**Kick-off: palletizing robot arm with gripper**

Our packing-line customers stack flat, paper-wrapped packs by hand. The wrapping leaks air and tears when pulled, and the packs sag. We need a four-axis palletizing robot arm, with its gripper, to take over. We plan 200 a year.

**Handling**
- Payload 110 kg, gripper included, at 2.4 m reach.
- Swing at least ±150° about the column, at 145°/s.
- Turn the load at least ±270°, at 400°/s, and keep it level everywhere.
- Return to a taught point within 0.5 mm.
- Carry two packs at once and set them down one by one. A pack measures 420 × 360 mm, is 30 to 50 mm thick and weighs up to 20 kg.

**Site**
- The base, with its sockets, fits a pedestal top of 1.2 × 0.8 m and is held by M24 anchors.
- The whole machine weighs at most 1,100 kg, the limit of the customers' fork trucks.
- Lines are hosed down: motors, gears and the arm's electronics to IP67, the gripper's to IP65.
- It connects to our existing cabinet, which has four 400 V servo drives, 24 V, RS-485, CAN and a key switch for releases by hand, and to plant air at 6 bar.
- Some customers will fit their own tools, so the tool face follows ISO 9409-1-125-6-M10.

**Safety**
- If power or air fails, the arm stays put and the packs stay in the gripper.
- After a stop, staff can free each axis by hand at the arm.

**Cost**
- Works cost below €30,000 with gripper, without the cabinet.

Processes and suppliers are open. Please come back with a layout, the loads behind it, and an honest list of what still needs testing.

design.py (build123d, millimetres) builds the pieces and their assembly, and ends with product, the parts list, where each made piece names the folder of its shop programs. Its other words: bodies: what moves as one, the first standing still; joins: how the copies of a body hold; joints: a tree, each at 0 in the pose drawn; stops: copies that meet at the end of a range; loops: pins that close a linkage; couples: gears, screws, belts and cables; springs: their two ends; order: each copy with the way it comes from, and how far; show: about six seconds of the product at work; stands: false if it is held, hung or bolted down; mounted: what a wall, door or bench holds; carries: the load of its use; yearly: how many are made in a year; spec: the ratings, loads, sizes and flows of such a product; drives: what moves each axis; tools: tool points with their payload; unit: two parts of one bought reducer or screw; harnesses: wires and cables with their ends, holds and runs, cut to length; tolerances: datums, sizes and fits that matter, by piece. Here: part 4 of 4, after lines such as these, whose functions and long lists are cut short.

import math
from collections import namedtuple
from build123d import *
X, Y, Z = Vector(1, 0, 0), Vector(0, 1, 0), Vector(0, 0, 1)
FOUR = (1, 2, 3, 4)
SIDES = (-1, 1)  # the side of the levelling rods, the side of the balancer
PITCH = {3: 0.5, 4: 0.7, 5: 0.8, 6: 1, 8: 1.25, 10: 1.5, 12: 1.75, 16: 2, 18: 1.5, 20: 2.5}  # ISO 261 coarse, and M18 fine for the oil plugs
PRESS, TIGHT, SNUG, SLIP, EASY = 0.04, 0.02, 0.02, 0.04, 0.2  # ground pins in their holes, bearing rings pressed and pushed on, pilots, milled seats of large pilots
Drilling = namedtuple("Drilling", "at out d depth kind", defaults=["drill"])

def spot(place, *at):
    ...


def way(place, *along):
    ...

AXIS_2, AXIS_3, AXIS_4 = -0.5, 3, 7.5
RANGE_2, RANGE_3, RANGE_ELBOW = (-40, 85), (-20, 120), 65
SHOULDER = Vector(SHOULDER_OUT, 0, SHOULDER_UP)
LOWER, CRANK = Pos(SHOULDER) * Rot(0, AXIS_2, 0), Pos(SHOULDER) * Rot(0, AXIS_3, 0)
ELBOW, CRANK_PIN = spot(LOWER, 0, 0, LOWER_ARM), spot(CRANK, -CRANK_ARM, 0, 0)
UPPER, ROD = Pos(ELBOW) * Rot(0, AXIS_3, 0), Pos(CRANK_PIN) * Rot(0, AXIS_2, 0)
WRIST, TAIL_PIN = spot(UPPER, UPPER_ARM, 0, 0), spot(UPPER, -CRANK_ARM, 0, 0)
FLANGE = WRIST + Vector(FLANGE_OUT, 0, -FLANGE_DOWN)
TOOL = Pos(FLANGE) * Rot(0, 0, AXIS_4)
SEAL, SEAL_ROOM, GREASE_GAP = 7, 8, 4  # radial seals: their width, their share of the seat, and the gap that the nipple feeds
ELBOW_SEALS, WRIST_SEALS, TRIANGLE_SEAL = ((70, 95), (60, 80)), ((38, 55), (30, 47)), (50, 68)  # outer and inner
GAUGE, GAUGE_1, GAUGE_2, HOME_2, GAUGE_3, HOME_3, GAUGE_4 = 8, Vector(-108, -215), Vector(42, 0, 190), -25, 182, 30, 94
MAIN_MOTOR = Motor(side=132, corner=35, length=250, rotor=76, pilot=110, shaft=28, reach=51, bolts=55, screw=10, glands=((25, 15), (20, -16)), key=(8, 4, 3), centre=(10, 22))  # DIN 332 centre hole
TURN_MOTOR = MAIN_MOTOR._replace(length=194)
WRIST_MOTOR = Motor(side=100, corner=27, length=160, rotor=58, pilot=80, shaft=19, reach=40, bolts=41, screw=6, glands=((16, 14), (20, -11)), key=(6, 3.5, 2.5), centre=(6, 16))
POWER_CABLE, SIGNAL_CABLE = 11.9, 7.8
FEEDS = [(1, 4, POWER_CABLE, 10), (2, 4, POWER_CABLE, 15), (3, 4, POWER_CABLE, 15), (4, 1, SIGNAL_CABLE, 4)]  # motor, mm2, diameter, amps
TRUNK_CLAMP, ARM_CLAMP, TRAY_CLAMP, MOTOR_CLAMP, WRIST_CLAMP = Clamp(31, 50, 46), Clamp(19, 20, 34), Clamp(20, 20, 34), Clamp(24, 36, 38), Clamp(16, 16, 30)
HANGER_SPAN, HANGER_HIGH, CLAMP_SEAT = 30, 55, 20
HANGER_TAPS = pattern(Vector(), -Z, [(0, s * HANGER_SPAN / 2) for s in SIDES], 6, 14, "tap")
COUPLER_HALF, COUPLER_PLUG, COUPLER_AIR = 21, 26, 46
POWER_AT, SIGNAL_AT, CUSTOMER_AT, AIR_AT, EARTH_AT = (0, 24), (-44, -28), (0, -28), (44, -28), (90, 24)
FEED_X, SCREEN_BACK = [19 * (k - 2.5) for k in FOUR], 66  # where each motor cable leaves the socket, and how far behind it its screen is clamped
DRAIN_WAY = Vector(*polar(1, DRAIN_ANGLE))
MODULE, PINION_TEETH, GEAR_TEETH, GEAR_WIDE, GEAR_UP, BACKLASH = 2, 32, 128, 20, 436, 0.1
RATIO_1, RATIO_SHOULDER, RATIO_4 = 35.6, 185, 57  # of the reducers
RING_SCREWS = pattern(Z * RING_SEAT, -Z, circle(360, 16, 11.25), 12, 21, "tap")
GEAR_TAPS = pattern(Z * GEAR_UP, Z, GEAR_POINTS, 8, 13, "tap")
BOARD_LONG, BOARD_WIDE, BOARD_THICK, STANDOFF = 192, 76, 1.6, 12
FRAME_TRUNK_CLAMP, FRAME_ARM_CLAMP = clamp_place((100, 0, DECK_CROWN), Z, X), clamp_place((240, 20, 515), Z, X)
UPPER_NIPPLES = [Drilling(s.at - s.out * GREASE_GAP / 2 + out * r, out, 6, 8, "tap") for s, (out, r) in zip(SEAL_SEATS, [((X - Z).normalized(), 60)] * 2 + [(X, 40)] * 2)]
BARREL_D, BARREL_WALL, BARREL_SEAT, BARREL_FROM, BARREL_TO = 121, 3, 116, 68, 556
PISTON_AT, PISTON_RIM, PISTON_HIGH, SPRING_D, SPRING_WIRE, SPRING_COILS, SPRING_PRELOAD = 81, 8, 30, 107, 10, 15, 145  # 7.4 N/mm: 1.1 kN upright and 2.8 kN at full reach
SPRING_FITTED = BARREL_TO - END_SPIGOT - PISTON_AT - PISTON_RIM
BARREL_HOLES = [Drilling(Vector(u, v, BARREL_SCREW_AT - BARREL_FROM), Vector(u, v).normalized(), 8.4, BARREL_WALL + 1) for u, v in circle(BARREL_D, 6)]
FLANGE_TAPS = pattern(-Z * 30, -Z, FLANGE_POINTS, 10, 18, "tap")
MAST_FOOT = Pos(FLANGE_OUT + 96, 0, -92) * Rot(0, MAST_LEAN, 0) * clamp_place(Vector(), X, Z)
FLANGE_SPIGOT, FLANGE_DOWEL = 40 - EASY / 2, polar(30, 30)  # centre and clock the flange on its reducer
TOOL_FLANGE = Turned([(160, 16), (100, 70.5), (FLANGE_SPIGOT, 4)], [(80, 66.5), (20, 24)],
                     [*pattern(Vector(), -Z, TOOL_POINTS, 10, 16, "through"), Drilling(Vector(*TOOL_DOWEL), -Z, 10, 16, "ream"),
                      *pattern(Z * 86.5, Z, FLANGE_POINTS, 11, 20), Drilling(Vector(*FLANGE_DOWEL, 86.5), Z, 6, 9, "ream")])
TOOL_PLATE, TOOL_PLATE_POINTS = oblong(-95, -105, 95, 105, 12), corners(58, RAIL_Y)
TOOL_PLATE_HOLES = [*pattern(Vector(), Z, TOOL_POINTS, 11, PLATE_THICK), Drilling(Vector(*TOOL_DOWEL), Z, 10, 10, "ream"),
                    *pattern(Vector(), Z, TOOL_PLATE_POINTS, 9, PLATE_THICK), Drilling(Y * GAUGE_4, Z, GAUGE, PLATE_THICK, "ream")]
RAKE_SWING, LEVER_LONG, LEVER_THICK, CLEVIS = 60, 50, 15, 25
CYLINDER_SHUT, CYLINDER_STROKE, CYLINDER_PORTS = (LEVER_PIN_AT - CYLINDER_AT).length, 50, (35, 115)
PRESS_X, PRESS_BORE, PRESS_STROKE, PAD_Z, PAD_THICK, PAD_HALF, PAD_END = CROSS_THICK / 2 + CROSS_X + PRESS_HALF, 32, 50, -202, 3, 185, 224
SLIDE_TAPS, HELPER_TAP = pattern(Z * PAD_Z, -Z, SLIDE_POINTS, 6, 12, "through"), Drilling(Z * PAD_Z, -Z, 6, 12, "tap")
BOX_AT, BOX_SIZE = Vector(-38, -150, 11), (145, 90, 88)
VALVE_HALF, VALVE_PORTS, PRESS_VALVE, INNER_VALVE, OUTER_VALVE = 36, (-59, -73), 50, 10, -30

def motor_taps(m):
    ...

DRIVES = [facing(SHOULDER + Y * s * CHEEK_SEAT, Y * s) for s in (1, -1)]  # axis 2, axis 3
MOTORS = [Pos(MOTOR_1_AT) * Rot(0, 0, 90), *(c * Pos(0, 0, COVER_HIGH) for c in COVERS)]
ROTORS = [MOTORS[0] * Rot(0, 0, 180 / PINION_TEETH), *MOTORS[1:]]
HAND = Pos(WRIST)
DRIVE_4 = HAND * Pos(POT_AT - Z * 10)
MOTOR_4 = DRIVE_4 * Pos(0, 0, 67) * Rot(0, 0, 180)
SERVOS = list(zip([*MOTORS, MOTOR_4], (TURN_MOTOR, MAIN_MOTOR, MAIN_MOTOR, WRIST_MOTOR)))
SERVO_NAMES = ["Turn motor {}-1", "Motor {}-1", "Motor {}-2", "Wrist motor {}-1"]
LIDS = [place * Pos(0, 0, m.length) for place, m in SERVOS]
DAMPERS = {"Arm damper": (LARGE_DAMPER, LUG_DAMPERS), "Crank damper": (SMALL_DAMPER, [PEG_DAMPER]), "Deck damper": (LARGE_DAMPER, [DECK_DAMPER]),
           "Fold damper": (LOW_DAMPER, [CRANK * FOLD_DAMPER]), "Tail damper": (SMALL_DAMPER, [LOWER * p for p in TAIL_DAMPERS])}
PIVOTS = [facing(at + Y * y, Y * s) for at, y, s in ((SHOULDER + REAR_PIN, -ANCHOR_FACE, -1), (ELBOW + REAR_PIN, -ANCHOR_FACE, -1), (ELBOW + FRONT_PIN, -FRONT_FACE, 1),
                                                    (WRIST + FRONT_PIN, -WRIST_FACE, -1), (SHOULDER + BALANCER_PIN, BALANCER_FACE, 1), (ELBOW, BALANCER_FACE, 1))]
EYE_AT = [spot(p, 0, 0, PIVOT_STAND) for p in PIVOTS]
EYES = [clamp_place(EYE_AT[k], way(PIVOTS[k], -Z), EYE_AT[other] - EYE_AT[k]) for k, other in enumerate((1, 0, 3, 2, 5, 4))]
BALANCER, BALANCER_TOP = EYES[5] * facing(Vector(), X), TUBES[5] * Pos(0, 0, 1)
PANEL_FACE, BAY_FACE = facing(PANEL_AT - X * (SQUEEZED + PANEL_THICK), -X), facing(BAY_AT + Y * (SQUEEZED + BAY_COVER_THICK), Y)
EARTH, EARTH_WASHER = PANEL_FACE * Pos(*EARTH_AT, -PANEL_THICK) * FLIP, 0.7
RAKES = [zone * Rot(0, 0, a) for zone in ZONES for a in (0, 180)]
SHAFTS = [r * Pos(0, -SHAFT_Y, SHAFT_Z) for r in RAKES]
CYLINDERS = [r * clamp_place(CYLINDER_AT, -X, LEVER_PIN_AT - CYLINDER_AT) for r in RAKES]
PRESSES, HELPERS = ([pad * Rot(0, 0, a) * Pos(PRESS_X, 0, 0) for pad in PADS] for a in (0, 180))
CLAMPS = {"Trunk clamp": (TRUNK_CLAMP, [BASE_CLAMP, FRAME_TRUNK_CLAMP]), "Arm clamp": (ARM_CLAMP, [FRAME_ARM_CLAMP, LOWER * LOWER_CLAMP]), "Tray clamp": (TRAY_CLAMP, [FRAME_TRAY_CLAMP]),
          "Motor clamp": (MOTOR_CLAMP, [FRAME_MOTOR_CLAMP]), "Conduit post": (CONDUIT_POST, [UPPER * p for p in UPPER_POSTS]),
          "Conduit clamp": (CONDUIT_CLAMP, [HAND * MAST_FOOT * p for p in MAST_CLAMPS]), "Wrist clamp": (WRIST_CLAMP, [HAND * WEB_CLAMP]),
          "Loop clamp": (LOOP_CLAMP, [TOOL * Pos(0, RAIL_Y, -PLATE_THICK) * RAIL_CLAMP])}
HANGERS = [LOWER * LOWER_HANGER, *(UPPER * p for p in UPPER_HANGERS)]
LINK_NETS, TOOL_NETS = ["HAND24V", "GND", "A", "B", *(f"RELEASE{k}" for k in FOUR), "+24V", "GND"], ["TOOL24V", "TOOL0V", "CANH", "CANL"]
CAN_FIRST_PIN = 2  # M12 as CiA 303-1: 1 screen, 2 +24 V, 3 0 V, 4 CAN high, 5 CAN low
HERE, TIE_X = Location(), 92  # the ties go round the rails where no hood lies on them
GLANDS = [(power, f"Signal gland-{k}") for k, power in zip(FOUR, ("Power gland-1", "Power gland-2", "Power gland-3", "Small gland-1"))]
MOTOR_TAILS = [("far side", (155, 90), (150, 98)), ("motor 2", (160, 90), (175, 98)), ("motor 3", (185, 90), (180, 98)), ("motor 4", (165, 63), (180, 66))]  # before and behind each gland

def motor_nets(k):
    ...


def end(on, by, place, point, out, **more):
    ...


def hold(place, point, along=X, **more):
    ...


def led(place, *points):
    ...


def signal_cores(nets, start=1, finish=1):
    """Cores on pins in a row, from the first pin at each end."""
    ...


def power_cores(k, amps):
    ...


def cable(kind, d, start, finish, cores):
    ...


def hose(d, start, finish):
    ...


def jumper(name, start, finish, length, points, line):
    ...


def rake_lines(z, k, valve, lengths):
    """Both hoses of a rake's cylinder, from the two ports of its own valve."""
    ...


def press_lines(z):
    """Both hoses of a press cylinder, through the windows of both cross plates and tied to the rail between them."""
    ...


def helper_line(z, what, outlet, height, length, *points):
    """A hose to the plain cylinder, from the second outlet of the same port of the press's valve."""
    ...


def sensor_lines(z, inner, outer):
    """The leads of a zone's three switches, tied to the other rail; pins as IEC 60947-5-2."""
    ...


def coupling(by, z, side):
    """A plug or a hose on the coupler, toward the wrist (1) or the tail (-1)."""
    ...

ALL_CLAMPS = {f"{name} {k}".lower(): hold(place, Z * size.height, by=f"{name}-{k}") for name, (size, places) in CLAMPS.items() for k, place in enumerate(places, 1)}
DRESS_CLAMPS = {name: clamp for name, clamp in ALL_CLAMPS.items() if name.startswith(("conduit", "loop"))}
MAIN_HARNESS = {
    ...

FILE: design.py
    "holds": {**{name: clamp for name, clamp in ALL_CLAMPS.items() if name not in DRESS_CLAMPS},
              **{f"hanger {k}": hold(place, Z * HANGER_HIGH, by=copy) for k, (place, copy) in enumerate(zip(HANGERS, ("Arm hanger-1", "Arm hanger-2", "Wrist hanger-1")), 1)},
              **{f"{what} gland {k}": hold(place, tap.at + tap.out * 6, Y, by=copy) for k, (place, m) in enumerate(SERVOS, 1) for what, tap, copy in zip(("power", "signal"), motor_taps(m), GLANDS[k - 1])},
              **{f"screen {k}": hold(PANEL_FACE, (x, POWER_AT[1], -SCREEN_BACK), -Z, by="Power socket-1") for k, x in zip(FOUR, FEED_X)},
              "base": hold(HERE, (-440, -14, 108), (1, -0.25, -0.05)), "deck": hold(FRAME_TRUNK_CLAMP, (35, 0, TRUNK_CLAMP.height)), "bay": hold(HERE, (200, 22, 520), Y), "far side": hold(HERE, (135, 126, 598)),
              "motor 2": hold(HERE, (190, 431, 548), (1, 0.8, 0)), "motor 3": hold(HERE, (250, -386, 552), (0.15, -1, 0.3)),
              "arm": hold(UPPER, (315, 0, 126)), "back": hold(UPPER, (270, 30, 158), -X), "motor 4": hold(HAND, (160, 165, -20), (0.4, 0.1, 1))},
    "runs": [*([f"feed {k}", 47, f"screen {k}", length, "base"] for k, length in zip(FOUR, (132, 124, 122, 125))), *([name, length, "base"] for name, length in (("link", 195), ("customer", 185), ("air", 188))),
             {"via": ["base", 480, (-375, -30, 80), (-340, 30, 60), (-315, 105, 60), (-250, 135, 75), (-200, 80, 92), "trunk clamp 1",  # lets the plate come 150 off
                      1400, (-165, -140, 70), (-20, -215, 45), (135, -165, 40), (185, -25, 40), (125, 70, 50), (35, 55, 100), (0, 0, 210), (-14, 0, 430), (20, 0, 515), "trunk clamp 2"], "cover": "braid"},
             ["trunk clamp 2", 35, "deck"], ["deck", 72, "bay"], *(["bay", length, f"J{k}"] for k, length in enumerate((125, 103, 93, 103, 125), 1)),
             {"via": ["deck", 260, (205, 18, 545), (235, 65, 566), (205, 115, 592), "motor clamp 1"], "cover": "ties"}, ["motor clamp 1", 25, "far side"],
             ["far side", 485, (60, 134, 596), (22, 190, 590), (55, 300, 570), "motor 2"],
             ["deck", 150, (205, -14, 515), "tray clamp 1", 335, (238, -170, 510), (238, -215, 526), "motor 3"],
             *([fork, outside, f"{what} gland {k}", inside, f"{what} {k}"] for k, (fork, *tails) in enumerate(MOTOR_TAILS, 1) for what, (outside, inside) in zip(("power", "signal"), tails)),
             ["deck", 111, "arm clamp 1"],
             {"via": ["arm clamp 1", 880, (315, 20, 590), *led(LOWER, (50, 22, 0), (70, 30, 250)), "hanger 1", 365, *led(LOWER, (0, 12, 685)), "arm clamp 2",
                      620, *led(UPPER, (-75, 0, -60), (-90, 0, 30), (-10, 0, 105)), "hanger 2"], "cover": "ties"}, ["hanger 2", 35, "arm"],
             ["arm", 570, *led(UPPER, (600, 0, 76)), "hanger 3", 335, *led(HAND, (-55, 0, -5), (0, 0, -55)), "wrist clamp 1", 305, *led(HAND, (100, 40, -150), (120, 130, -120)), "motor 4"],
             ["arm", 425, *led(UPPER, (375, -22, 108), (415, 5, 122), (375, 36, 148)), "back"], ["back", 92, "tool"], ["back", 140, "tool air"]],
    "cables": [*(cable(f"4x{section} screened robot cable 600 V", d, f"feed {k}", f"power {k}", power_cores(k, amps)) for k, section, d, amps in FEEDS),
               *(cable("10x0.25 robot cable of five screened twisted pairs", SIGNAL_CABLE, f"J{k + 1}", f"signal {k}", signal_cores(motor_nets(k))) for k in FOUR),
               cable("10x0.5 screened twisted-pair robot cable", 8.8, "link", "J1", signal_cores(LINK_NETS)),
               cable("4x0.5 screened twisted-pair robot cable", 6.2, "customer", "tool", signal_cores(TOOL_NETS, finish=CAN_FIRST_PIN)), hose(8, "air", "tool air")],
}
# The dress pack's last loop lies over the hood, and winds round the tool flange's neck as axis 4 turns
DRESS_PACK = {
    "name": "Dress pack", "after": "Junction lid-1",
    "ends": {"arm": coupling("M12 5", COUPLER_PLUG, -1), "arm air": coupling("fitting", COUPLER_AIR, -1),
             "box": end("Junction box-1", "M12 5", TOOL, BOX_AT + (BOX_SIZE[0] / 2, 0, 21), X), "valves": end("Valve terminal-1", "fitting", TOOL, (20, -100, -66), -Y)},
    "holds": {**DRESS_CLAMPS, "elbow": hold(UPPER, (-20, 22, 156), -X), "tail": hold(UPPER, (-205, 24, 158), (-1, 0.3, 0)), "hood": hold(TOOL, (190, -140, 36), -X)},
    "runs": [["arm", 80, "elbow"], ["arm air", 125, "elbow"], ["elbow", 200, *led(UPPER, (-100, 20, 140)), "tail"],
             {"via": ["tail", 215, *led(UPPER, (-252, 62, 140), (-245, 112, 105)), "conduit post 1"], "cover": "spiral"},
             {"via": ["conduit post 1", 1010, *led(UPPER, (-70, 160, 65), (230, 225, 15), (400, 160, 70), (470, 70, 195)), "conduit post 2", 470, *led(UPPER, (700, 45, 155), (810, 115, 55)), "conduit post 3",
                      840, *led(HAND, (110, 126, 100), (235, 118, 245), (340, 105, 350), (430, 97, 315)), "conduit clamp 1", 343, "conduit clamp 2"], "cover": "conduit 29"},
             {"via": ["conduit clamp 2", 1160, *led(TOOL, (150, 60, 70), (160, 150, 50), (150, 320, 45), (255, 430, 40), (360, 320, 40)), "loop clamp 1",
                      340, *led(TOOL, (320, -90, 38)), "hood"], "cover": "grey conduit 17"},
             ["hood", 120, "box"], ["hood", 295, *led(TOOL, (90, -170, 30), (50, -185, -15), (30, -150, -62)), "valves"]],
    "cables": [cable("4x0.5 screened twisted-pair robot cable", 6.2, "arm", "box", signal_cores(TOOL_NETS, CAN_FIRST_PIN, CAN_FIRST_PIN)), hose(8, "arm air", "valves")],
}
HARNESSES = [
    MAIN_HARNESS, DRESS_PACK,
    {"name": "Earth bond", "after": "Earth washer-1", "runs": [["frame", 110, "stud"]], "wires": [["PE", "frame.1", "stud.1", "4 mm2 green-yellow"]],
     "ends": {"frame": end("Power socket-1", "ferrule", PANEL_FACE, (40, POWER_AT[1], -SCREEN_BACK), X), "stud": end("Earth stud-1", "ring M6", EARTH, Z * EARTH_WASHER, -Y, row=X)}},
    jumper("Valve bus", end("Junction box-1", "mould", TOOL, (-20, -140, BOX_AT.Z - BOX_SIZE[2] / 2), -Z), end("Valve terminal-1", "lead", TOOL, (-20, -100, -66), -Y, row=Z, pitch=2),
           60, [], cable("4x0.34 twisted-pair cable", 5, "a", "b", signal_cores(TOOL_NETS))),
    *(line for z, inner, outer in ((1, 2, 1), (2, 3, 4)) for line in (
        *rake_lines(z, inner, INNER_VALVE, ([125], [130])), *rake_lines(z, outer, OUTER_VALVE, ([375, (-118, -47, -60)], [390, (-118, -47, -72)])), press_lines(z),
        helper_line(z, "down", 26, 7, 160, (-205, 66, -150), (-184, 78, -120)), helper_line(z, "up", 4, 78, 110), sensor_lines(z, inner, outer))),
]

# Pieces
WHITE, BLUE, DARK = "#d9d8d4 paint", "#4f9fe0 paint", "#1f2733 paint"
IRON, CAST_ALUMINIUM, ALUMINIUM, SHEET_ALUMINIUM = "ductile iron", "aluminium A356", "aluminium 6061-T6", "aluminium 5052-H32"
MILD, ALLOY, STAINLESS = "structural steel S355", "alloy steel 42CrMo4", "stainless steel 304"
MADE = [(IRON, WHITE, "Base, Frame, Gear cover, Lower arm, Crank, Drive rod, Upper arm, Triangle"), (CAST_ALUMINIUM, WHITE, "Wrist housing"),
        (ALLOY, WHITE, "Stop pin, Rod pin, Rod sleeve, Rod ring, Far journal, Near stub, Far stub"), (ALLOY, "steel", "Near journal, Pivot pin, Cylinder sleeve, Pinion, Centre gear"),
        (ALLOY, "blackened steel", "Tool flange"),
        (MILD, WHITE, "Rod eye, Lower tube, Upper tube, Pivot cap, Balancer head, Balancer barrel, Balancer end, Connector plate, Sync plate"),
        (MILD, "steel", "Spring seat, Rod collar, Elbow spacer, Wrist spacer"), (MILD, "chrome", "Cable sleeve, Balancer rod"), (MILD, DARK, "Conduit mast"), ("spring steel", "blackened steel", "Balancer spring"),
        (SHEET_ALUMINIUM, WHITE, "Motor lid, Wrist motor lid, Board cover"), (SHEET_ALUMINIUM, DARK, "Button guard"),
        (ALUMINIUM, WHITE, "Motor adapter, Elbow cap, Stub cap"), (ALUMINIUM, "aluminium", "Tool plate, Rake lever"), (ALUMINIUM, DARK, "Rail, Cross plate"), (ALUMINIUM, BLUE, "Rake arm, Bar strip"),
        (STAINLESS, "stainless steel", "Rake shaft, Shaft spacer, Rake bar, Strip post, Finger, Press plate, Socket plate, Base pan"),
        ("ABS", "#1f2733 plastic", "Hood"), ("acetal (POM)", "white plastic", "Balancer liner"), ("FR4", "green plastic", "Measurement board"),
        ("rubber NBR", "black rubber", "Board gasket, Socket gasket, Plate gasket, Lid gasket, Wrist lid gasket, Button membrane, Press facing")]
# Screws go in with a locking and sealing compound, unless a toothed washer or a lock nut holds them; it is not listed as a join
STANDARD = {"ISO4762 M4x8": "Board screw, Socket screw", "ISO4762 M4x12": "Guard screw", "ISO4762 M5x60": "Strip screw",
            "ISO4762 M6x16": "Plate screw, Earth stud, Lock screw, Mast screw, Box screw", "ISO4762 M6x25": "Wrist motor screw, Wrist input screw", "ISO4762 M6x30": "Clamp screw",
            "ISO4762 M6x55": "Press screw, Valve screw", "ISO4762 M8x20": "Gear screw", "ISO4762 M8x30": "Cross screw",
            "ISO4762 M8x35": "Rail screw", "ISO4762 M8x40": "Pot screw", "ISO4762 M10x20": "Pinion screw", "ISO4762 M10x50": "Cylinder screw",
            "ISO4762 M10x30": "Input screw, Tool screw", "ISO4762 M10x35": "Flange screw", "ISO4762 M10x40": "Stop screw", "ISO4762 M10x100": "Anchor screw",
            "ISO4762 M10x130": "Wrist tie screw", "ISO4762 M12x35": "Sleeve screw", "ISO4762 M12x40": "Ring screw", "ISO4762 M12x120": "Output screw",
            "ISO4762 M16x45": "Seat screw", "ISO4762 M16x180": "Base screw, Elbow tie screw", "ISO7089 M10": "Cylinder washer", "ISO7380 M6x16": "Damper screw",
            "ISO7380 M5x12": "Hood screw, Sync screw", "ISO7380 M5x16": "Bay screw, Lid screw", "ISO7380 M6x12": "Pad screw, Pan screw", "ISO7380 M6x20": "Upper hanger screw",
            "ISO7380 M6x25": "Lower hanger screw, Bar screw", "ISO7380 M8x16": "Barrel screw", "ISO10642 M10x20": "Post screw", "ISO7380 M10x30": "Pin screw", "ISO2338 10x24": "Tool dowel",
            "ISO4026 M10x20": "Jack screw", "ISO4032 M6": "Earth nut", "ISO7040 M8": "Clevis nut", "ORING 85x3": "Wrist motor seal", "ORING 115x3": "Motor seal", "ORING 121x3": "Wrist case seal",
            "ISO2338 6x16": "Flange dowel", "ORING 160x3": "Inner seal", "ORING 212x3": "Output seal", "ORING 228x3": "Base seal", "ORING 279x3": "Case seal", "ORING 315x3": "Turn seal"}


def tapped(holes):
    return {"threads": [{"male": False, "d": h.d, "pitch": min(PITCH.get(h.d, 1.5), 1.5), "from": h.at, "to": h.at - h.out * h.depth} for h in holes]}


def thread(d, pitch, length, male=True, start=0):
    return {"threads": [{"male": male, "d": d, "pitch": pitch, "from": [0, 0, start], "to": [0, 0, start + length]}]}


def bought(name, finish, *parts, material="steel"):
    """The parts of one bought unit: (piece, grams, what else is known of it)."""
    return {piece: {"bought": name, "finish": finish, "material": material, "grams": grams, **dict(*more)} for piece, grams, *more in parts}


def rings(name, where, grams):
    return bought(name, "steel", (f"{where} inner ring", 0.4 * grams), (f"{where} outer ring", 0.6 * grams))


def servo(name, where, m, case, stator, rotor, brake):
    return bought(name, WHITE, (f"{where} case", case, tapped(motor_taps(m))), (f"{where} stator", stator, {"finish": "copper"}),
                  (f"{where} rotor", rotor, {"finish": "steel", **tapped([Drilling(-Z * m.reach, -Z, *m.centre)])}),
                  (f"{where} brake", brake, {"finish": "blackened steel"}), (f"{where} resolver", 250, {"finish": "aluminium"}))


PIECES = {
    **{name: {"folder": name.lower().replace(" ", "_"), "material": material, "finish": finish} for material, finish, names in MADE for name in names.split(", ")},
    **{name: {"bought": size} for size, names in STANDARD.items() for name in names.split(", ")},
    "Cover screw": {"bought": "ISO4762 M12x45", "finish": WHITE}, "Pivot screw": {"bought": "ISO7380 M10x30", "finish": WHITE}, "Corner screw": {"bought": "ISO7380 M10x40", "finish": WHITE},
    "Motor screw": {"bought": "ISO4762 M10x25", "finish": WHITE},
    **servo("AC servo motor 400 V 10 A, 14 N m (42 at peak) to 4000 rpm, with oil seal, resolver, thermistor and 24 V brake of 25 N m", "Turn motor", TURN_MOTOR, 5200, 4500, 3500, 2300),
    **servo("AC servo motor 400 V 15 A, 22 N m (50 at peak) to 4000 rpm, with oil seal, resolver, thermistor and 24 V brake of 25 N m", "Motor", MAIN_MOTOR, 6400, 7200, 5400, 2300),
    **servo("AC servo motor 400 V 4 A, 5 N m (15 at peak) to 4000 rpm, with oil seal, resolver, thermistor and 24 V brake of 8 N m", "Wrist motor", WRIST_MOTOR, 2400, 1300, 1250, 1200),
    **bought("hollow cycloidal reducer size 320C, 35.6:1, with its lip seal", "steel", ("Turn reducer case", 28000, {"finish": WHITE}), ("Turn reducer output", 44000),
             ("Turn reducer input", 3500, tapped(GEAR_TAPS)), ("Turn main bearing", 2200)),
    **bought("cycloidal reducer size 380N, 185:1, with its lip seal", "steel", ("Shoulder reducer case", 13000, {"finish": WHITE}), ("Shoulder reducer output", 28000),
             ("Shoulder input gear", 500), ("Shoulder main bearing", 1700)),
    **bought("cycloidal reducer size 42N, 57:1, greased for life, with its lip seal", "steel", ("Wrist reducer case", 2900, {"finish": WHITE}), ("Wrist reducer output", 3200, tapped(FLANGE_TAPS)), ("Wrist input gear", 200)),
    **rings("sealed ball bearing 6020-2RS 100x150x24", "Support", 1250), **rings("tapered roller bearing 32012 60x95x23", "Elbow", 600),
    **rings("tapered roller bearing 32008 40x68x19", "Triangle", 280), **rings("tapered roller bearing 32006 30x55x17", "Wrist", 170),
    **rings("sealed spherical roller bearing BS2-2207-2RS 35x72x28", "Rod", 520), **rings("sealed spherical roller bearing BS2-2205-2RS 25x52x23", "Pivot", 240),
    **bought("precision lock nut M35x1.5 with axial locking screws", "steel", ("Lock nut", 140, tapped([Drilling(Z * 18, Z, 35, 13)]))),
    **bought("parallel key DIN 6885 8x7x36", "steel", ("Motor key", 16)), **bought("parallel key DIN 6885 6x6x25", "steel", ("Wrist motor key", 8)),
    **bought("shaft end washer 10.5x40x4", "steel", ("Pinion washer", 37)), **bought("shaft end washer 10.5x40x4, painted", WHITE, ("Pin washer", 37)),
    **bought("countersunk shaft end washer 40x4 for M10, painted", WHITE, ("Post washer", 31)),
    **bought("male-female hexagon standoff M4x12", "steel", ("Standoff", 4, {"threads": thread(4, 0.7, -8, False)["threads"] + thread(4, 0.7, -10, start=-STANDOFF)["threads"]})),
    **bought("grease nipple DIN 71412 A M6", "steel", ("Grease nipple", 3, thread(6, 1, -5.5))), **bought("roll pin ISO 8752 4x28", "steel", ("Bar pin", 2)),
    **bought("roll pin ISO 8752 6x36", "steel", ("Cross pin", 5)), **bought("roll pin ISO 8752 6x45", "steel", ("Collar pin", 6)),
    **bought("toothed lock washer DIN 6798 A 6.4", "steel", ("Earth washer", 0.4)), **bought("toothed lock washer DIN 6798 A 5.3", "steel", ("Lid washer", 0.3)),
    **{name: {"bought": f"radial shaft seal {bore}x{d}x{SEAL}", "finish": "black rubber", "material": "rubber NBR", "grams": d // 3}
       for name, (bore, d) in zip(("Elbow seal", "Elbow back seal", "Wrist seal", "Wrist back seal", "Triangle seal"), (*ELBOW_SEALS, *WRIST_SEALS, TRIANGLE_SEAL))},
    **bought("rod wiper 28x38x7", "black rubber", ("Rod wiper", 8), material="rubber NBR"), **bought("conduit end bush 90 mm", "black plastic", ("Sleeve liner", 55), material="PA6"),
    **bought("radial shaft seal 100x120x12 with dust lip", "black rubber", ("Sleeve seal", 70), material="rubber NBR"),
    **bought("polyurethane block buffer 90x46x65, 92 Shore A, on a steel foot, white", "#d9d8d4 plastic", ("Arm damper", 420), material="TPU"),
    **bought("polyurethane block buffer 90x46x65, 92 Shore A, on a steel foot, black", "black rubber", ("Deck damper", 420), material="TPU"),
    **bought("polyurethane block buffer 70x34x40, 60 Shore D, on a steel foot, black", "black rubber", ("Crank damper", 175), material="TPU"),
    **bought("polyurethane block buffer 70x34x40, 92 Shore A, on a steel foot, white", "#d9d8d4 plastic", ("Tail damper", 170), material="TPU"),
    **bought("polyurethane block buffer 90x46x55, 92 Shore A, on a steel foot, black", "black rubber", ("Fold damper", 370), material="TPU"),
    **bought("oil plug DIN 908 M18x1.5 with sealing washer", WHITE, ("Oil plug", 38, thread(18, 1.5, -12))),
    **bought("taper plug DIN 906 M18x1.5", "steel", ("Taper plug", 17, thread(18, 1.5, -10))),
    **bought("magnetic drain plug M18x1.5 with sealing washer", "blackened steel", ("Drain plug", 90, thread(18, 1.5, -12))),
    **bought("split EMC cable gland M25x1.5 IP67 for 12 mm screened cable with plugs", WHITE, ("Power gland", 55, thread(25, 1.5, -8)), material="brass"),
    **bought("split EMC cable gland M20x1.5 IP67 for 8 mm screened cable with plugs", WHITE, ("Signal gland", 35, thread(20, 1.5, -8)), material="brass"),
    **bought("split EMC cable gland M16x1.5 IP67 for 8 mm screened cable with plugs", WHITE, ("Small gland", 25, thread(16, 1.5, -8)), material="brass"),
    **bought("M17 panel socket IP67, 10 poles 60 V 3.6 A, for circuit boards, with its O-ring", "steel", ("Bay socket", 45, thread(20, 1.5, -12)), material="brass"),
    **bought("heavy-duty bulkhead socket size 16B, 32 poles 500 V 16 A, with a screen frame and four screen clamps", "aluminium", ("Power socket", 330), material="aluminium"),
    **bought("M23 panel socket, 12 poles, with a coded insert", "steel", ("Signal socket", 70, thread(20, 1.5, -16)), material="brass"),
    **bought("push-in bulkhead fitting M20 for 8 mm hose", "brass", ("Air inlet", 60, thread(20, 1.5, -16)), material="brass"),
    **bought("sealed momentary push button 24 V 2 A for circuit boards, 12 mm square body, 10 mm plunger", "#d9d8d4 plastic", ("Brake button", 4), material="PA6"),
    **bought("panel nut M20x1.5", "steel", ("Socket nut", 10, thread(20, 1.5, 5, False)), material="brass"),
    **{name: {"bought": f"split cable clamp {c.bore} mm, {c.height} high", "finish": "black plastic", "material": "PA6", "grams": 50} for name, (c, _) in CLAMPS.items()},
    **bought(f"split cable clamp {ARM_CLAMP.bore} mm on a tapped foot", "black plastic", ("Arm hanger", 65, tapped(HANGER_TAPS)), material="PA6"),
    **bought(f"split cable clamp {WRIST_CLAMP.bore} mm on a tapped foot", "black plastic", ("Wrist hanger", 65, tapped(HANGER_TAPS)), material="PA6"),
    **bought("5-pole M12 feed-through and 8 mm hose union in a tapped block", "black plastic", ("Line coupler", 90, tapped(HANGER_TAPS)), material="PA6"),
    **bought("self-lubricating PTFE-lined plain bush 28x32x40", "bronze", ("Balancer bush", 60), material="bronze"), **bought("flanged plain bush 20x23x16.5", "bronze", ("Shaft bush", 18), material="bronze"),
    **bought("plain bush 10x12x15", "bronze", ("Lever bush", 4), material="bronze"),
    **bought("double-acting air cylinder 40 x 50 with a sprung end lock for 800 N on the drawn-in rod, end cushions, magnet piston, sensor rail, rear eye and clevis", "aluminium", ("Cylinder body", 550), ("Cylinder rod", 260, {"finish": "steel"}), material="aluminium"),
    **bought("guided air cylinder 32 x 50 with magnet piston", "aluminium", ("Press cylinder", 1150), ("Press slide", 950, {"finish": "steel", **tapped(SLIDE_TAPS)}), material="aluminium"),
    **bought("compact air cylinder 32 x 50", "aluminium", ("Helper cylinder", 460), ("Helper rod", 140, {"finish": "steel", **tapped([HELPER_TAP])}), material="aluminium"),
    **bought("shoulder screw ISO 7379 10x25 M8", "blackened steel", ("Clevis screw", 30, thread(8, 1.25, -13))),
    **bought("valve terminal 24 V, six bistable 5/2 valves, check valve at the inlet, two exhaust throttles a valve, silencers, pressure sensors and six two-channel M8 inputs", "aluminium", ("Valve terminal", 1450), material="aluminium"),
    **bought("magnetic cylinder switch 24 V IP67 for a 4 mm slot, two taught points over 50 mm, with clamp screw, lead and M8 plug", "black plastic", ("Cylinder sensor", 2), material="PA6"),
    **bought("fieldbus junction box 24 V IP65 with M12 sockets", "#cfd0d4 plastic", ("Junction box", 420), ("Junction lid", 90), material="PC"),
}


def one(names, *numbers):
    """Copies by their numbers, the first if none is given."""
    return [f"{name}-{k}" for name in names.split(", ") for k in numbers or [1]]


def lot(names, count, which=1):
    """The first, second or a later lot of count copies."""
    return one(names, *range(count * (which - 1) + 1, count * which + 1))


def screwed(family, screw, name, numbers):
    """Copies of one of a family of pieces, each with its two screws."""
    before = sum(len(family[n][1]) for n in list(family)[:list(family).index(name)])
    return [copy for k in numbers or [1] for copy in (*one(name, k), *lot(screw, 2, before + k))]


def clamped(name, *numbers):
    return screwed(CLAMPS, "Clamp screw", name, numbers)


def damped(name, *numbers):
    return screwed(DAMPERS, "Damper screw", name, numbers)


def motor_parts(k, parts="case stator brake resolver"):
    return [SERVO_NAMES[k - 1].format(part) for part in parts.split()]


# What moves as one
ON_PIVOT, IN_EYE, ON_ROD_PIN = "Pivot inner ring, Pivot cap, Pivot screw", "Rod eye, Pivot outer ring", "Rod inner ring, Rod pin, Rod sleeve, Sleeve screw, Lock screw"
HUB_SEALS = "Elbow seal, Elbow back seal, Wrist seal, Wrist back seal"
BODIES = {
    "base": one("Base"),
    "frame": [*one("Frame, Turn reducer case, Sleeve seal, Socket gasket, Socket plate, Board gasket, Board cover, Button guard, Measurement board"),
              *one("Turn seal, Button membrane, Anchor screw"), *one("Taper plug, Pin screw", 2), *motor_parts(1), *motor_parts(2), *motor_parts(3),
              *lot("Turn main bearing, Shoulder reducer case, Gear cover, Drain plug", 2), *lot("Motor seal, Lid gasket, Motor lid, Power gland, Signal gland", 3),
              *lot("Shoulder main bearing, Case seal, Oil plug, Brake button, Guard screw", 4), *lot("Bay socket", 5), *lot("Socket nut", 8)[3:], *lot("Bay screw", 6),
              *lot("Standoff, Board screw", 8), *lot("Motor screw, Lid washer, Lid screw", 12), *lot("Ring screw", 16), *lot("Cover screw", 32),
              *one(f"Pivot pin, {ON_PIVOT}", 1, 5), *clamped("Trunk clamp", 2), *clamped("Arm clamp"), *clamped("Tray clamp"), *clamped("Motor clamp"),
              *damped("Arm damper", 1, 2), *damped("Crank damper"), *damped("Deck damper")],
    "centre gear": [*one("Centre gear, Turn reducer input"), *lot("Gear screw", 6)],
    "rotor 1": one("Turn motor rotor, Motor key, Pinion, Pinion washer, Pinion screw"),
    **{f"rotor {k}": [f"Motor key-{k}", *one("Motor rotor, Shoulder input gear, Input screw", k - 1)] for k in (2, 3)},
    "lower arm": [*one("Lower arm, Shoulder reducer output, Support outer ring, Near journal, Far journal, Elbow spacer, Elbow tie screw, Lock nut, Arm hanger, Output seal, Sync plate"), *lot("Output screw", 16),
                  *lot("Elbow inner ring, Triangle inner ring, Lower hanger screw, Sync screw", 2), *one(ON_PIVOT, 6), *clamped("Arm clamp", 2),
                  "Inner seal-2", *damped("Tail damper", 1, 2)],
    "crank": [*one(f"Crank, Support inner ring, {ON_ROD_PIN}"), *one("Shoulder reducer output, Output seal", 2), "Inner seal-3", *damped("Fold damper"), *lot("Output screw", 16, 2)],
    "drive rod": ["Drive rod-1", *lot("Rod outer ring, Rod ring", 2)],
    "upper arm": [*one("Upper arm, Wrist hanger, Line coupler"), *one(f"Arm hanger, {ON_ROD_PIN}", 2), *lot("Elbow outer ring, Wrist outer ring", 2), *lot(HUB_SEALS, 2), *lot("Grease nipple", 4),
                  *lot("Upper hanger screw", 6), *clamped("Conduit post", 1, 2, 3)],
    "triangle": [*one("Triangle, Elbow cap, Pin screw, Pin washer, Corner screw, Triangle seal"), "Grease nipple-5", *lot("Triangle outer ring", 2), *one(f"Pivot pin, {ON_PIVOT}", 2, 3)],
    "lower rod": ["Lower tube-1", *one(IN_EYE, 1, 2)],
    "upper rod": ["Upper tube-1", *one(IN_EYE, 3, 4)],
    "balancer": [*one("Balancer barrel, Balancer head, Balancer end, Balancer liner, Balancer bush, Rod wiper, Balancer spring"), *lot("Barrel screw", 6), *lot("Jack screw", 2), "Grease nipple-6", *one(IN_EYE, 6)],
    "balancer rod": [*one("Balancer rod, Spring seat, Seat screw, Rod collar, Collar pin"), *one(IN_EYE, 5)],
    "wrist": [*one("Wrist housing, Near stub, Far stub, Wrist spacer, Wrist tie screw, Stub cap, Post screw, Motor adapter, Wrist reducer case"), *motor_parts(4),
              *one("Wrist case seal, Wrist lid gasket, Wrist motor seal, Wrist motor lid, Small gland, Conduit mast"), "Post washer-1", *one(f"Pivot pin, Signal gland, {ON_PIVOT}", 4),
              *lot("Wrist inner ring, Mast screw", 2), *lot("Pot screw", 12), *lot("Wrist motor screw", 4), *lot("Lid washer, Lid screw", 4, 4), *clamped("Conduit clamp", 1, 2), *clamped("Wrist clamp")],
    "rotor 4": one("Wrist motor rotor, Wrist motor key, Wrist input gear, Wrist input screw"),
    "gripper": [*one("Tool flange, Wrist reducer output, Flange dowel, Tool dowel, Tool plate, Valve terminal, Junction box, Junction lid"), *clamped("Loop clamp"),
                *lot("Rail, Press cylinder, Helper cylinder, Valve screw, Hood, Box screw", 2), *lot("Rail screw, Cross plate, Cylinder sleeve, Cylinder washer, Cylinder screw", 4),
                *lot("Flange screw, Tool screw", 6), *lot("Cross screw, Shaft bush, Hood screw", 8), *lot("Press screw", 16), *one("Cylinder sensor", 5, 6)],
    **{f"rake {k}": [*one("Rake shaft, Rake lever, Rake bar, Bar strip, Lever bush", k), *lot("Shaft spacer, Rake arm", 2, k), *lot("Cross pin, Strip post, Strip screw", 3, k),
                     *lot("Bar screw, Bar pin", 4, k), *lot("Finger", 6, k)] for k in FOUR},
    **{f"cylinder {k}": one("Cylinder body, Cylinder sensor", k) for k in FOUR},
    **{f"cylinder rod {k}": one("Cylinder rod, Clevis screw, Clevis nut", k) for k in FOUR},
    **{f"press plate {k}": [*one("Press plate, Press facing, Press slide, Helper rod", k), *lot("Pad screw", 5, k)] for k in (1, 2)},
}


def joint(name, on, moves, point, axis=Y, travel=None, kind="hinge", **more):
    return {"name": name, "type": kind, "on": on, "moves": moves, "at": point, "axis": axis, **({"range": travel} if travel else {}), **more}


# The controller keeps 25 to 155 degrees between the arms, and turns the gripper across where it comes near the frame or the base;
# the pivots of the parallelograms swing only as far as these axes take them, and have no range of their own
JOINTS = [
    joint("axis 1", "base", "frame", Z * 320, Z, [-165, 165]),
    joint("axis 2", "frame", "lower arm", SHOULDER, Y, [a - AXIS_2 for a in RANGE_2], after={"axis 3": 22.5 - AXIS_3, "axis 4": 90 - AXIS_4}),
    joint("axis 3", "frame", "crank", SHOULDER, Y, [a - AXIS_3 for a in RANGE_3], after={"axis 2": 50 - AXIS_2, "axis 4": 90 - AXIS_4}),
    joint("elbow", "lower arm", "upper arm", ELBOW), joint("crank pin", "crank", "drive rod", CRANK_PIN),
    joint("triangle pivot", "lower arm", "triangle", ELBOW - Y * 180), joint("lower rod pivot", "frame", "lower rod", EYE_AT[0]),
    joint("upper rod pivot", "triangle", "upper rod", EYE_AT[2]), joint("wrist pivot", "upper arm", "wrist", WRIST),
    joint("axis 4", "wrist", "gripper", DRIVE_4.position, Z, [-300 - AXIS_4, 300 - AXIS_4]),
    joint("balancer pivot", "lower arm", "balancer", EYE_AT[5]), joint("balancer stroke", "balancer", "balancer rod", spot(BALANCER, 0, 0, BARREL_TO), way(BALANCER, Z), [-1, 228], "slide"),
    joint("centre gear", "frame", "centre gear", Z * 390, Z),
    *(joint(f"rotor {k}", "frame", f"rotor {k}", m.position, way(m, Z)) for k, m in enumerate(MOTORS, 1)), joint("rotor 4", "wrist", "rotor 4", MOTOR_4.position, Z),
    *(joint(f"rake {k}", "gripper", f"rake {k}", s.position, way(s, -X)) for k, s in enumerate(SHAFTS, 1)),
    *(joint(f"cylinder pivot {k}", "gripper", f"cylinder {k}", c.position, way(c, Z)) for k, c in enumerate(CYLINDERS, 1)),
    *(joint(f"open {k}", f"cylinder {k}", f"cylinder rod {k}", spot(c, 125, 0, 0), way(c, X), [0, CYLINDER_STROKE], "slide") for k, c in enumerate(CYLINDERS, 1)),
    *(joint(f"press {k}", "gripper", f"press plate {k}", spot(p, 0, 0, -100), -Z, [0, PRESS_STROKE], "slide") for k, p in enumerate(PRESSES, 1)),
]
LOOPS = [*({"between": pair, "at": point, "axis": Y} for pair, point in ((["drive rod", "upper arm"], TAIL_PIN), (["lower rod", "triangle"], EYE_AT[1]),
                                                                      (["upper rod", "wrist"], EYE_AT[3]), (["balancer rod", "frame"], EYE_AT[4]))),
         *({"between": [f"cylinder rod {k}", f"rake {k}"], "at": spot(c, CYLINDER_SHUT, 0, 0), "axis": way(c, Z)} for k, c in enumerate(CYLINDERS, 1))]
# Bought bushes, seals and pins bring their own oversize, and are drawn at the size of their holes
PRESSED = {"Base-1": one("Cable sleeve"), "Cable sleeve-1": one("Sleeve liner"), "Frame-1": ["Sleeve seal-1", *one("Pivot pin", 1, 5)],
           "Lower arm-1": one("Near journal, Far journal"), "Crank-1": one("Support inner ring"), "Drive rod-1": lot("Rod outer ring, Rod ring", 2),
           "Upper arm-1": lot(f"Elbow outer ring, Wrist outer ring, {HUB_SEALS}", 2), "Near journal-1": lot("Triangle inner ring", 2),
           "Triangle-1": [*one("Elbow cap, Triangle seal"), *lot("Triangle outer ring", 2), *one("Pivot pin", 2, 3)], "Wrist housing-1": [*one("Near stub, Far stub"), "Pivot pin-4"],
           "Far stub-1": one("Stub cap"), "Balancer end-1": one("Balancer bush, Rod wiper"), "Balancer rod-1": one("Collar pin"),
           "Balancer head-1": one("Balancer liner"), "Tool flange-1": one("Tool dowel, Flange dowel"),
           **{f"Rake bar-{k}": lot("Bar pin", 4, k) for k in FOUR},
           **{f"Rod eye-{k}": one("Pivot outer ring", k) for k in range(1, 7)},
           **{f"Cross plate-{k}": one("Shaft bush", *bushes) for k, bushes in zip(FOUR, ((1, 4), (2, 3), (5, 8), (6, 7)))},
           **{f"Rake shaft-{k}": lot("Cross pin", 3, k) for k in FOUR}, **{f"Rake lever-{k}": one("Lever bush", k) for k in FOUR}}
WELDED = {"Lower tube-1": one("Rod eye", 1, 2), "Upper tube-1": one("Rod eye", 3, 4), "Balancer rod-1": ["Rod eye-5"], "Balancer head-1": ["Rod eye-6", "Balancer barrel-1"],
          **{f"Rake bar-{k}": lot("Finger", 6, k) for k in FOUR}}  # TIG fillets
GLUED = {f"Press plate-{k}": one("Press facing", k) for k in (1, 2)}  # over its whole face
CLAMPED = {host: one("Cylinder sensor", k) for k, host in enumerate(lot("Cylinder body", 4) + lot("Press cylinder", 2), 1)}
SOLDERED = {"Measurement board-1": lot("Brake button", 4) + lot("Bay socket", 5)}
JOINS = [[copy, host, how] for how, hosts in (("press", PRESSED), ("weld", WELDED), ("glue", GLUED), ("clamp", CLAMPED), ("solder", SOLDERED)) for host, copies in hosts.items() for copy in copies]


# Order of assembly

def put(copies, source=None, travel=80):
    copies = [copies] if isinstance(copies, str) else copies
    return {"put": copies} if source is None else {"put": copies, "from": source, "travel": travel}


def in_turn(copies, source, travel=80):
    return [put(c, source, travel) for c in copies]


def aside(name, steps, source=None, travel=80):
    return [{"group": name, "steps": steps}, put("@" + name, source, travel)]


def race(where, k=1):
    return one(f"{where} inner ring, {where} outer ring", k)


def clamp_steps(name, k=1, *then):
    (size, places), (clamp, *screws) = CLAMPS[name], clamped(name, k)
    return [{"put": copies, "path": [way(places[k - 1], Z) * lift, *then]} for copies, lift in (([clamp], 40), (screws, max(70, size.height + 34)))]


def damper_steps(name, k=1):
    damper, *screws = damped(name, k)
    return in_turn([damper, screws], way(DAMPERS[name][1][k - 1], Z))


def motor_steps(k, gear):
    out = way(MOTORS[k - 1], Z)
    steps = [put(motor_parts(k) + motor_parts(k, "rotor")), put(f"Motor key-{k}", way(ROTORS[k - 1], X)), *in_turn([f"Motor seal-{k}", *gear], -out)]
    return [*aside(f"motor {k}", steps, out, 120), put(lot("Motor screw", 4, k), out, 280)]

def shoulder_steps(k):
    out = way(DRIVES[k - 1], Z)
    unit = [put([*one("Shoulder reducer case, Shoulder reducer output", k), *lot("Shoulder main bearing", 2, k)]), put(f"Case seal-{2 * k - 1}", -out, 120), put(f"Case seal-{2 * k}", out),
            put([f"Inner seal-{k + 1}", f"Output seal-{k}"], -out)]
    return [*aside(f"reducer {k + 1}", unit, out, 150), put(lot("Output screw", 16, k), out, 150),
            *in_turn([f"Gear cover-{k}", lot("Cover screw", 16, k), [*lot("Oil plug", 2, k), f"Drain plug-{k}"]], out), *motor_steps(k + 1, one("Shoulder input gear, Input screw", k))]


def pin_steps(k, *behind):
    out = way(PIVOTS[k - 1], Z)
    return [put(f"Pivot pin-{k}", out), *in_turn(behind, -out, 110)]


def lid_steps(k, *lid):
    return [put(list(GLANDS[k - 1]), way(LIDS[k - 1], -Y), 20), *in_turn([*lid, lot("Lid washer", 4, k), lot("Lid screw", 4, k)], way(LIDS[k - 1], Z), 50)]


def eye_steps(k):
    return put(f"Rod eye-{k}", way(EYES[k - 1], -X))


def eye_bearing(k):
    return put(race("Pivot", k), way(EYES[k - 1], Z))


def cap_steps(*pivots):
    return [step for k in pivots for step in in_turn(one("Pivot cap, Pivot screw", k), way(PIVOTS[k - 1], Z), 40)]


def rake_steps(k):
    along, inward = way(RAKES[k - 1], X), way(RAKES[k - 1], Y)
    ends = [step for s, n in zip(SIDES, (2 * k - 1, 2 * k)) for step in in_turn(one("Shaft spacer, Rake arm", n), along * s, 100)]
    cylinder = [put(one("Cylinder body, Cylinder rod", k)), put(f"Cylinder sensor-{k}", along), *aside(f"lever {k}", [put(f"Rake lever-{k}"), put(f"Lever bush-{k}", along)], -inward),
                put(one("Clevis screw, Cylinder sleeve", k), -along), put(f"Clevis nut-{k}", along)]
    return [*aside(f"cylinder {k}", cylinder, -Z, 100), *in_turn(one("Cylinder washer, Cylinder screw", k), along, 60), put(f"Rake shaft-{k}", along, 500), put(f"Cross pin-{3 * k}", -inward),
            *ends, put(one("Cross pin", 3 * k - 2, 3 * k - 1), Z), *aside(f"comb {k}", [put(f"Rake bar-{k}"), put(lot("Finger", 6, k), -Z)], -Z),
            put(lot("Bar screw, Bar pin", 2, 2 * k - 1), -along), put(lot("Bar screw, Bar pin", 2, 2 * k), along),
            *aside(f"fender {k}", [put(f"Bar strip-{k}"), put(lot("Strip screw", 3, k), -inward), put(lot("Strip post", 3, k), inward)], -inward)]


def zone_steps(z):
    along, first = way(TOOL, X), 2 * z - 1
    press = [*in_turn([one("Press cylinder, Press slide", z), lot("Press screw", 4, z)], way(PRESSES[z - 1], X), 100), put(f"Cylinder sensor-{z + 4}", Z),
             *in_turn([one("Helper cylinder, Helper rod", z), lot("Press screw", 4, z + 2)], way(HELPERS[z - 1], X), 100),
             *aside(f"press plate {z}", [put(f"Press plate-{z}"), put(f"Press facing-{z}", -Z)], along, 500), put(lot("Pad screw", 5, z), -Z, 30)]
    return aside(f"zone {z}", [put(lot("Cross plate", 2, z)), put(one("Shaft bush", 4 * z - 3, 4 * z), -along), put(one("Shaft bush", 4 * z - 2, 4 * z - 1), along),
                               *rake_steps(first), *rake_steps(first + 1), *press], -Z, 180)


BALANCER_UP = way(BALANCER, -Z)
ORDER = [
    put("Base-1"), *in_turn(one("Cable sleeve, Stop pin"), Z, 100), put("Stop screw-1", Y), put("Taper plug-1", DRAIN_WAY),
    *aside("reducer 1", [put([*one("Turn reducer case, Turn reducer output, Turn reducer input"), *lot("Turn main bearing", 2)]), put(one("Base seal, Inner seal"), -Z), put("Turn seal-1", Z)], Z, 300),
    *in_turn([lot("Base screw", 12), "Centre gear-1", lot("Gear screw", 6)], Z, 300),
    *aside("frame", [put("Frame-1"), *pin_steps(1, "Anchor screw-1"), *pin_steps(5, "Pin screw-2"),
                     put("Taper plug-2", Z), *damper_steps("Arm damper"), *damper_steps("Crank damper"), *damper_steps("Deck damper")], Z, 200),
    *({"put": [f"Ring screw-{k}"], "path": [-Z * 50, Vector(h.at.X, h.at.Y)]} for k, h in enumerate(RING_SCREWS, 1)),
    *in_turn(one("Sleeve seal, Sleeve liner"), Z), *motor_steps(1, one("Pinion, Pinion washer, Pinion screw")),
    *in_turn([*one("Socket gasket, Socket plate"), lot("Standoff", 8)], Y),
    *aside("board", [put("Measurement board-1"), put(lot("Brake button", 4), Y), put(lot("Bay socket", 5), -Y)], Y), put(lot("Socket nut", 8)[3:], -Y), put(lot("Board screw", 8), Y),
    *in_turn([*one("Board gasket, Board cover"), lot("Bay screw", 6), *one("Button membrane, Button guard"), lot("Guard screw", 4)], Y),
    {"group": "lower arm", "steps": [put("Lower arm-1"), *in_turn(["Sync plate-1", lot("Sync screw", 2)], -Y), *damper_steps("Tail damper"), *damper_steps("Tail damper", 2),
                                     *aside("crank", [put("Crank-1"), put(race("Support"), Y), *damper_steps("Fold damper")], -Y, 240)]},
    {**put("@lower arm", X, 650), "turn": {"at": SHOULDER, "axis": Y, "angle": 65}},  # it comes in leaning, so that the crank's peg passes over the front stop's pad
    *damper_steps("Arm damper", 2), *shoulder_steps(1), *shoulder_steps(2),
    *aside("upper arm", [put("Upper arm-1"), *(step for where in ("Elbow", "Wrist") for k, s in enumerate(SIDES, 1) for step in in_turn([f"{where} back seal-{k}", race(where, k), f"{where} seal-{k}"], Y * s)),
                         *(put(f"Grease nipple-{k}", h.out, 20) for k, h in enumerate(UPPER_NIPPLES, 1))], Z, 200),
    put("Far journal-1", Y), *in_turn(one("Elbow spacer, Near journal, Elbow tie screw"), -Y, 330),
    *aside("drive rod", [put("Drive rod-1"), put(race("Rod"), -Y), put(race("Rod", 2), -Y), put(lot("Rod ring", 2), -Y)], -X, 150),
    *in_turn([lot("Rod pin", 2), lot("Lock screw", 2)], -Y, 110), *in_turn([lot("Rod sleeve", 2), lot("Sleeve screw", 2)], Y, 60),
    *aside("wrist", [put("Wrist housing-1"), *pin_steps(4, "Post washer-1", "Post screw-1"), *in_turn(["Conduit mast-1", lot("Mast screw", 2)], way(MAST_FOOT, Z)),
                     *aside("wrist drive", [put(motor_parts(4) + motor_parts(4, "rotor")), put("Wrist motor key-1", -X), *in_turn(one("Wrist motor seal, Wrist input gear, Wrist input screw, Motor adapter"), -Z),
                                            put(lot("Wrist motor screw", 4), Z, 180), *aside("reducer 4", [put(one("Wrist reducer case, Wrist reducer output")), put("Wrist case seal-1", Z)], -Z)], -Z, 260),
                     put(lot("Pot screw", 12), -Z), *aside("flange", [put("Tool flange-1"), put("Flange dowel-1", Z), put("Tool dowel-1", -Z)], -Z), put(lot("Flange screw", 6), -Z, 120)], X, 150),
    put("Near stub-1", -Y), *in_turn(one("Wrist spacer, Far stub, Wrist tie screw, Stub cap"), Y, 190),
    {"put": ["Arm hanger-1"], "path": [way(LOWER, -5, 0, 120), Y * 120]}, put(lot("Lower hanger screw", 2), Y),
    {"put": ["Arm hanger-2"], "path": [way(UPPER, -110, 0, 0), Y * 140]}, {"put": ["Wrist hanger-1"], "path": [way(UPPER, -146, 0, 26.5), Y * 140]}, put(lot("Upper hanger screw", 4), -Y),
    {"put": ["Line coupler-1"], "path": [way(UPPER, 0, 0, -40), Y * 140]}, put(lot("Upper hanger screw", 2, 3), Y),
    *clamp_steps("Trunk clamp", 1, -X * 520), *clamp_steps("Trunk clamp", 2, X * 60, Y * 70, X * 400), *clamp_steps("Arm clamp", 1, X * 300), *clamp_steps("Arm clamp", 2, -X * 100, -Y * 400), *clamp_steps("Tray clamp", 1, X * 300),
    *clamp_steps("Motor clamp", 1, -X * 50, Z * 450), *clamp_steps("Wrist clamp"),
    *(step for k in (1, 2, 3) for step in lid_steps(k, *one("Lid gasket, Motor lid", k))), *lid_steps(4, *one("Wrist lid gasket, Wrist motor lid")),
    *aside("connector plate", [put("Connector plate-1"), put([*one("Power socket, Air inlet, Earth stud"), *lot("Signal socket", 2)], -X), put(lot("Socket screw", 4), -X),
                               *in_turn([[*lot("Socket nut", 3), *one("Plate gasket, Earth washer")], "Earth nut-1"], X)], -X),
    *in_turn([lot("Earth washer", 7)[1:], lot("Plate screw", 6)], -X), *in_turn(["Base pan-1", lot("Pan screw", 7)], -Z, 30),  # on the assembly stand
    *aside("upper rod", [put("Upper tube-1"), eye_steps(3), eye_steps(4), eye_bearing(3), eye_bearing(4)], -Y), *cap_steps(4),
    *aside("triangle", [put("Triangle-1"), *pin_steps(2, "Pin screw-1"), *pin_steps(3, "Pin washer-1", "Corner screw-1"), *in_turn([race("Triangle"), "Triangle seal-1"], Y),
                        put(race("Triangle", 2), -Y), put("Grease nipple-5", -Z)], -Y, 150),
    *in_turn(one("Lock nut, Elbow cap"), -Y), *cap_steps(3),
    *aside("lower rod", [put("Lower tube-1"), eye_steps(1), eye_steps(2), eye_bearing(1), eye_bearing(2)], -Y), *cap_steps(1, 2),
    *aside("balancer", [put("Balancer rod-1"), eye_steps(5), put("Rod collar-1", BALANCER_UP, 520), put("Collar pin-1", way(BALANCER, X)),
                        *aside("balancer end", [put("Balancer end-1"), put("Balancer bush-1", BALANCER_UP), put("Rod wiper-1", -BALANCER_UP)], BALANCER_UP, 480),
                        *in_turn(one("Balancer spring, Spring seat, Seat screw"), BALANCER_UP, 430),
                        *aside("barrel", [put("Balancer head-1"), eye_steps(6), put("Balancer barrel-1", -BALANCER_UP), put("Balancer liner-1", -BALANCER_UP, 500),
                                          put([*lot("Jack screw", 2), "Grease nipple-6"], BALANCER_UP, 30)], BALANCER_UP, 480),
                        *(put(f"Barrel screw-{k}", way(BALANCER, h.out)) for k, h in enumerate(BARREL_HOLES, 1)), eye_bearing(5), eye_bearing(6)], Y, 100), *cap_steps(5, 6),
    *in_turn(["Tool plate-1", lot("Tool screw", 6)], -Z, 60),
    *aside("gripper", [put(lot("Rail", 2)), *in_turn(["Valve terminal-1", lot("Valve screw", 2)], -Z), *zone_steps(1), *zone_steps(2), put(lot("Cross screw", 8), Z),
                       *in_turn([lot("Hood", 2), lot("Hood screw", 8)], Z, 170)], -Z),
    *({"put": [f"Rail screw-{k}"], "path": [Z * 40, way(TOOL, 0, 3 * y, 0)]} for k, (_, y) in enumerate(TOOL_PLATE_POINTS, 1)),
    *in_turn(["Junction box-1", lot("Box screw", 2), "Junction lid-1"], way(TOOL, -Y), 110),
    *(step for name in ("Conduit post", "Conduit clamp", "Loop clamp") for k in range(len(CLAMPS[name][1])) for step in clamp_steps(name, k + 1)),
]

# A pilot and a round dowel locate each side of the tool flange, so both are held close
PILOT_ZONE, DOWEL_ZONE = 0.03, 0.02
ON_TOOL_PILOT, ON_FLANGE_SPIGOT = Vector(TOOL_FLANGE.inside[0][0] / 2, 0, 3), Vector(FLANGE_SPIGOT / 2, 0, TOOL_FLANGE.holes[-1].at.Z + 2)


def dowelled(holes, *pilots):
    """The tolerances of a piece's pilots (a point on each, its fit) and of its dowels' holes."""
    dowels = [{"at": h.at - h.out * h.depth / 2, "size": "H7", "position": DOWEL_ZONE} for h in holes if h.kind == "ream" and h.d != GAUGE]
    return {"general": "ISO 2768-mK", "datums": [Y * 50, pilots[0][0]], "features": [*({"at": point, "size": fit, "position": PILOT_ZONE} for point, fit in pilots), *dowels]}


TOLERANCES = {"Tool flange": dowelled(TOOL_FLANGE.holes, (ON_TOOL_PILOT, "H7"), (ON_FLANGE_SPIGOT, "h7")), "Tool plate": dowelled(TOOL_PLATE_HOLES, (ON_TOOL_PILOT - X * SLIP / 2, "h8"))}

SHUT = {f"open {k}": 0 for k in FOUR}
RELEASES = [{f"open {2 * z - 1}": CYLINDER_STROKE, f"open {2 * z}": CYLINDER_STROKE, f"press {z}": 0} for z in (1, 2)]
product = {
    "name": "Four-axis palletizing robot with a two-zone finger gripper",
    "yearly": 200,
    "pieces": PIECES, "bodies": BODIES, "joins": JOINS, "joints": JOINTS, "loops": LOOPS, "order": ORDER, "harnesses": HARNESSES, "tolerances": TOLERANCES,
    "couples": [{"follows": "centre gear", "drive": "axis 1", "ratio": -RATIO_1, "between": ["Turn reducer input-1", "Turn reducer output-1"], "unit": True},
                {"follows": "rotor 1", "drive": "centre gear", "ratio": -GEAR_TEETH / PINION_TEETH, "between": ["Pinion-1", "Centre gear-1"]},
                *({"follows": f"rotor {k + 1}", "drive": f"axis {k + 1}", "ratio": s * RATIO_SHOULDER, "between": one("Shoulder input gear, Shoulder reducer output", k), "unit": True} for k, s in ((1, 1), (2, -1))),
                {"follows": "rotor 4", "drive": "axis 4", "ratio": RATIO_4, "between": one("Wrist input gear, Wrist reducer output"), "unit": True}],
    "springs": [{"copy": "Balancer spring-1", "from": ["balancer rod", spot(BALANCER, 0, 0, PISTON_AT + PISTON_RIM)], "to": ["balancer", spot(BALANCER, 0, 0, PISTON_AT + PISTON_RIM + SPRING_FITTED)]}],
    "stops": [*({"joint": f"open {k}", "at": end, "between": one("Cylinder rod, Cylinder body", k)} for k in FOUR for end in (0, CYLINDER_STROKE)),
              *({"joint": f"press {k}", "at": end, "between": one("Press slide, Press cylinder", k)} for k in (1, 2) for end in (0, PRESS_STROKE))],
    # Motor torque x ratio x 0.85, at 3400 to 3800 rpm, where 1.5 N m/A gives a back-EMF of 345 V at most; the cylinders at 6 bar, pulling and pushing.
    # The rods take the overhang to the frame, so axis 2 holds only what hangs on the elbow: 2.5 kN m at full load, less 0.6 from the balancer.
    "drives": [*({"joint": f"axis {k}", "by": motor_parts(k, "stator rotor"), "rated": rated, "peak": peak, "speed": speed, "brake": True}
                 for k, rated, peak, speed in ((1, 1690, 5080, 145), (2, 3450, 7800, 110), (3, 3450, 7800, 120))),
               {"joint": "axis 4", "by": one("Wrist motor stator, Wrist motor rotor"), "rated": 240, "peak": 700, "speed": 400, "brake": True},
               *({"joint": f"open {k}", "by": one("Cylinder body, Cylinder rod", k), "rated": 660, "peak": 750, "speed": 200} for k in FOUR),
               *({"joint": f"press {k}", "by": one("Press cylinder, Press slide", k), "rated": 410, "peak": 480, "speed": 200} for k in (1, 2))],  # the helper cylinder adds as much
    "tools": [{"on": "Tool flange-1", "at": FLANGE, "payload_kg": 110}],  # the 110 kg include the gripper
    "carries": [{"on": lot("Finger", 24), "newtons": 500}],
    "stands": False, "mounted": ["Base-1"],  # on a pedestal, inside the cell's fence
    "spec": {"grams": 970000,  # the arm's 925 kg, and an estimated 45 kg of gripper
             "ip": 67,  # of motors, gears and board; the links are open and the gripper is IP65
             "mates": [["Tool flange-1", "PCD 125"]], "loads": [{"on": "Tool flange-1", "newtons": 1080, "way": -Z, "at": FLANGE}],
             "work": [{"drive": "open 1", "by": "fluid", "out": "rake 1", "travel": RAKE_SWING, "newtons": 14000, "rated": 660}]},
    "show": [{"move": {"axis 2": 25, "axis 3": 40, **RELEASES[0], **RELEASES[1]}, "seconds": 1}, {"move": SHUT, "seconds": 0.4}, {"move": {"press 1": 21, "press 2": 21}, "seconds": 0.3},
             {"move": {"axis 2": 0, "axis 3": 0}, "seconds": 0.8}, {"move": {"axis 1": 100, "axis 2": 30, "axis 4": 90}, "seconds": 1.2},
             {"move": {"axis 2": 58, "axis 3": 32}, "seconds": 0.7}, *({"move": release, "seconds": 0.4} for release in RELEASES),
             {"move": {"axis 1": 0, "axis 2": 0, "axis 3": 0, "axis 4": 0, **SHUT}, "seconds": 1.4}],
}
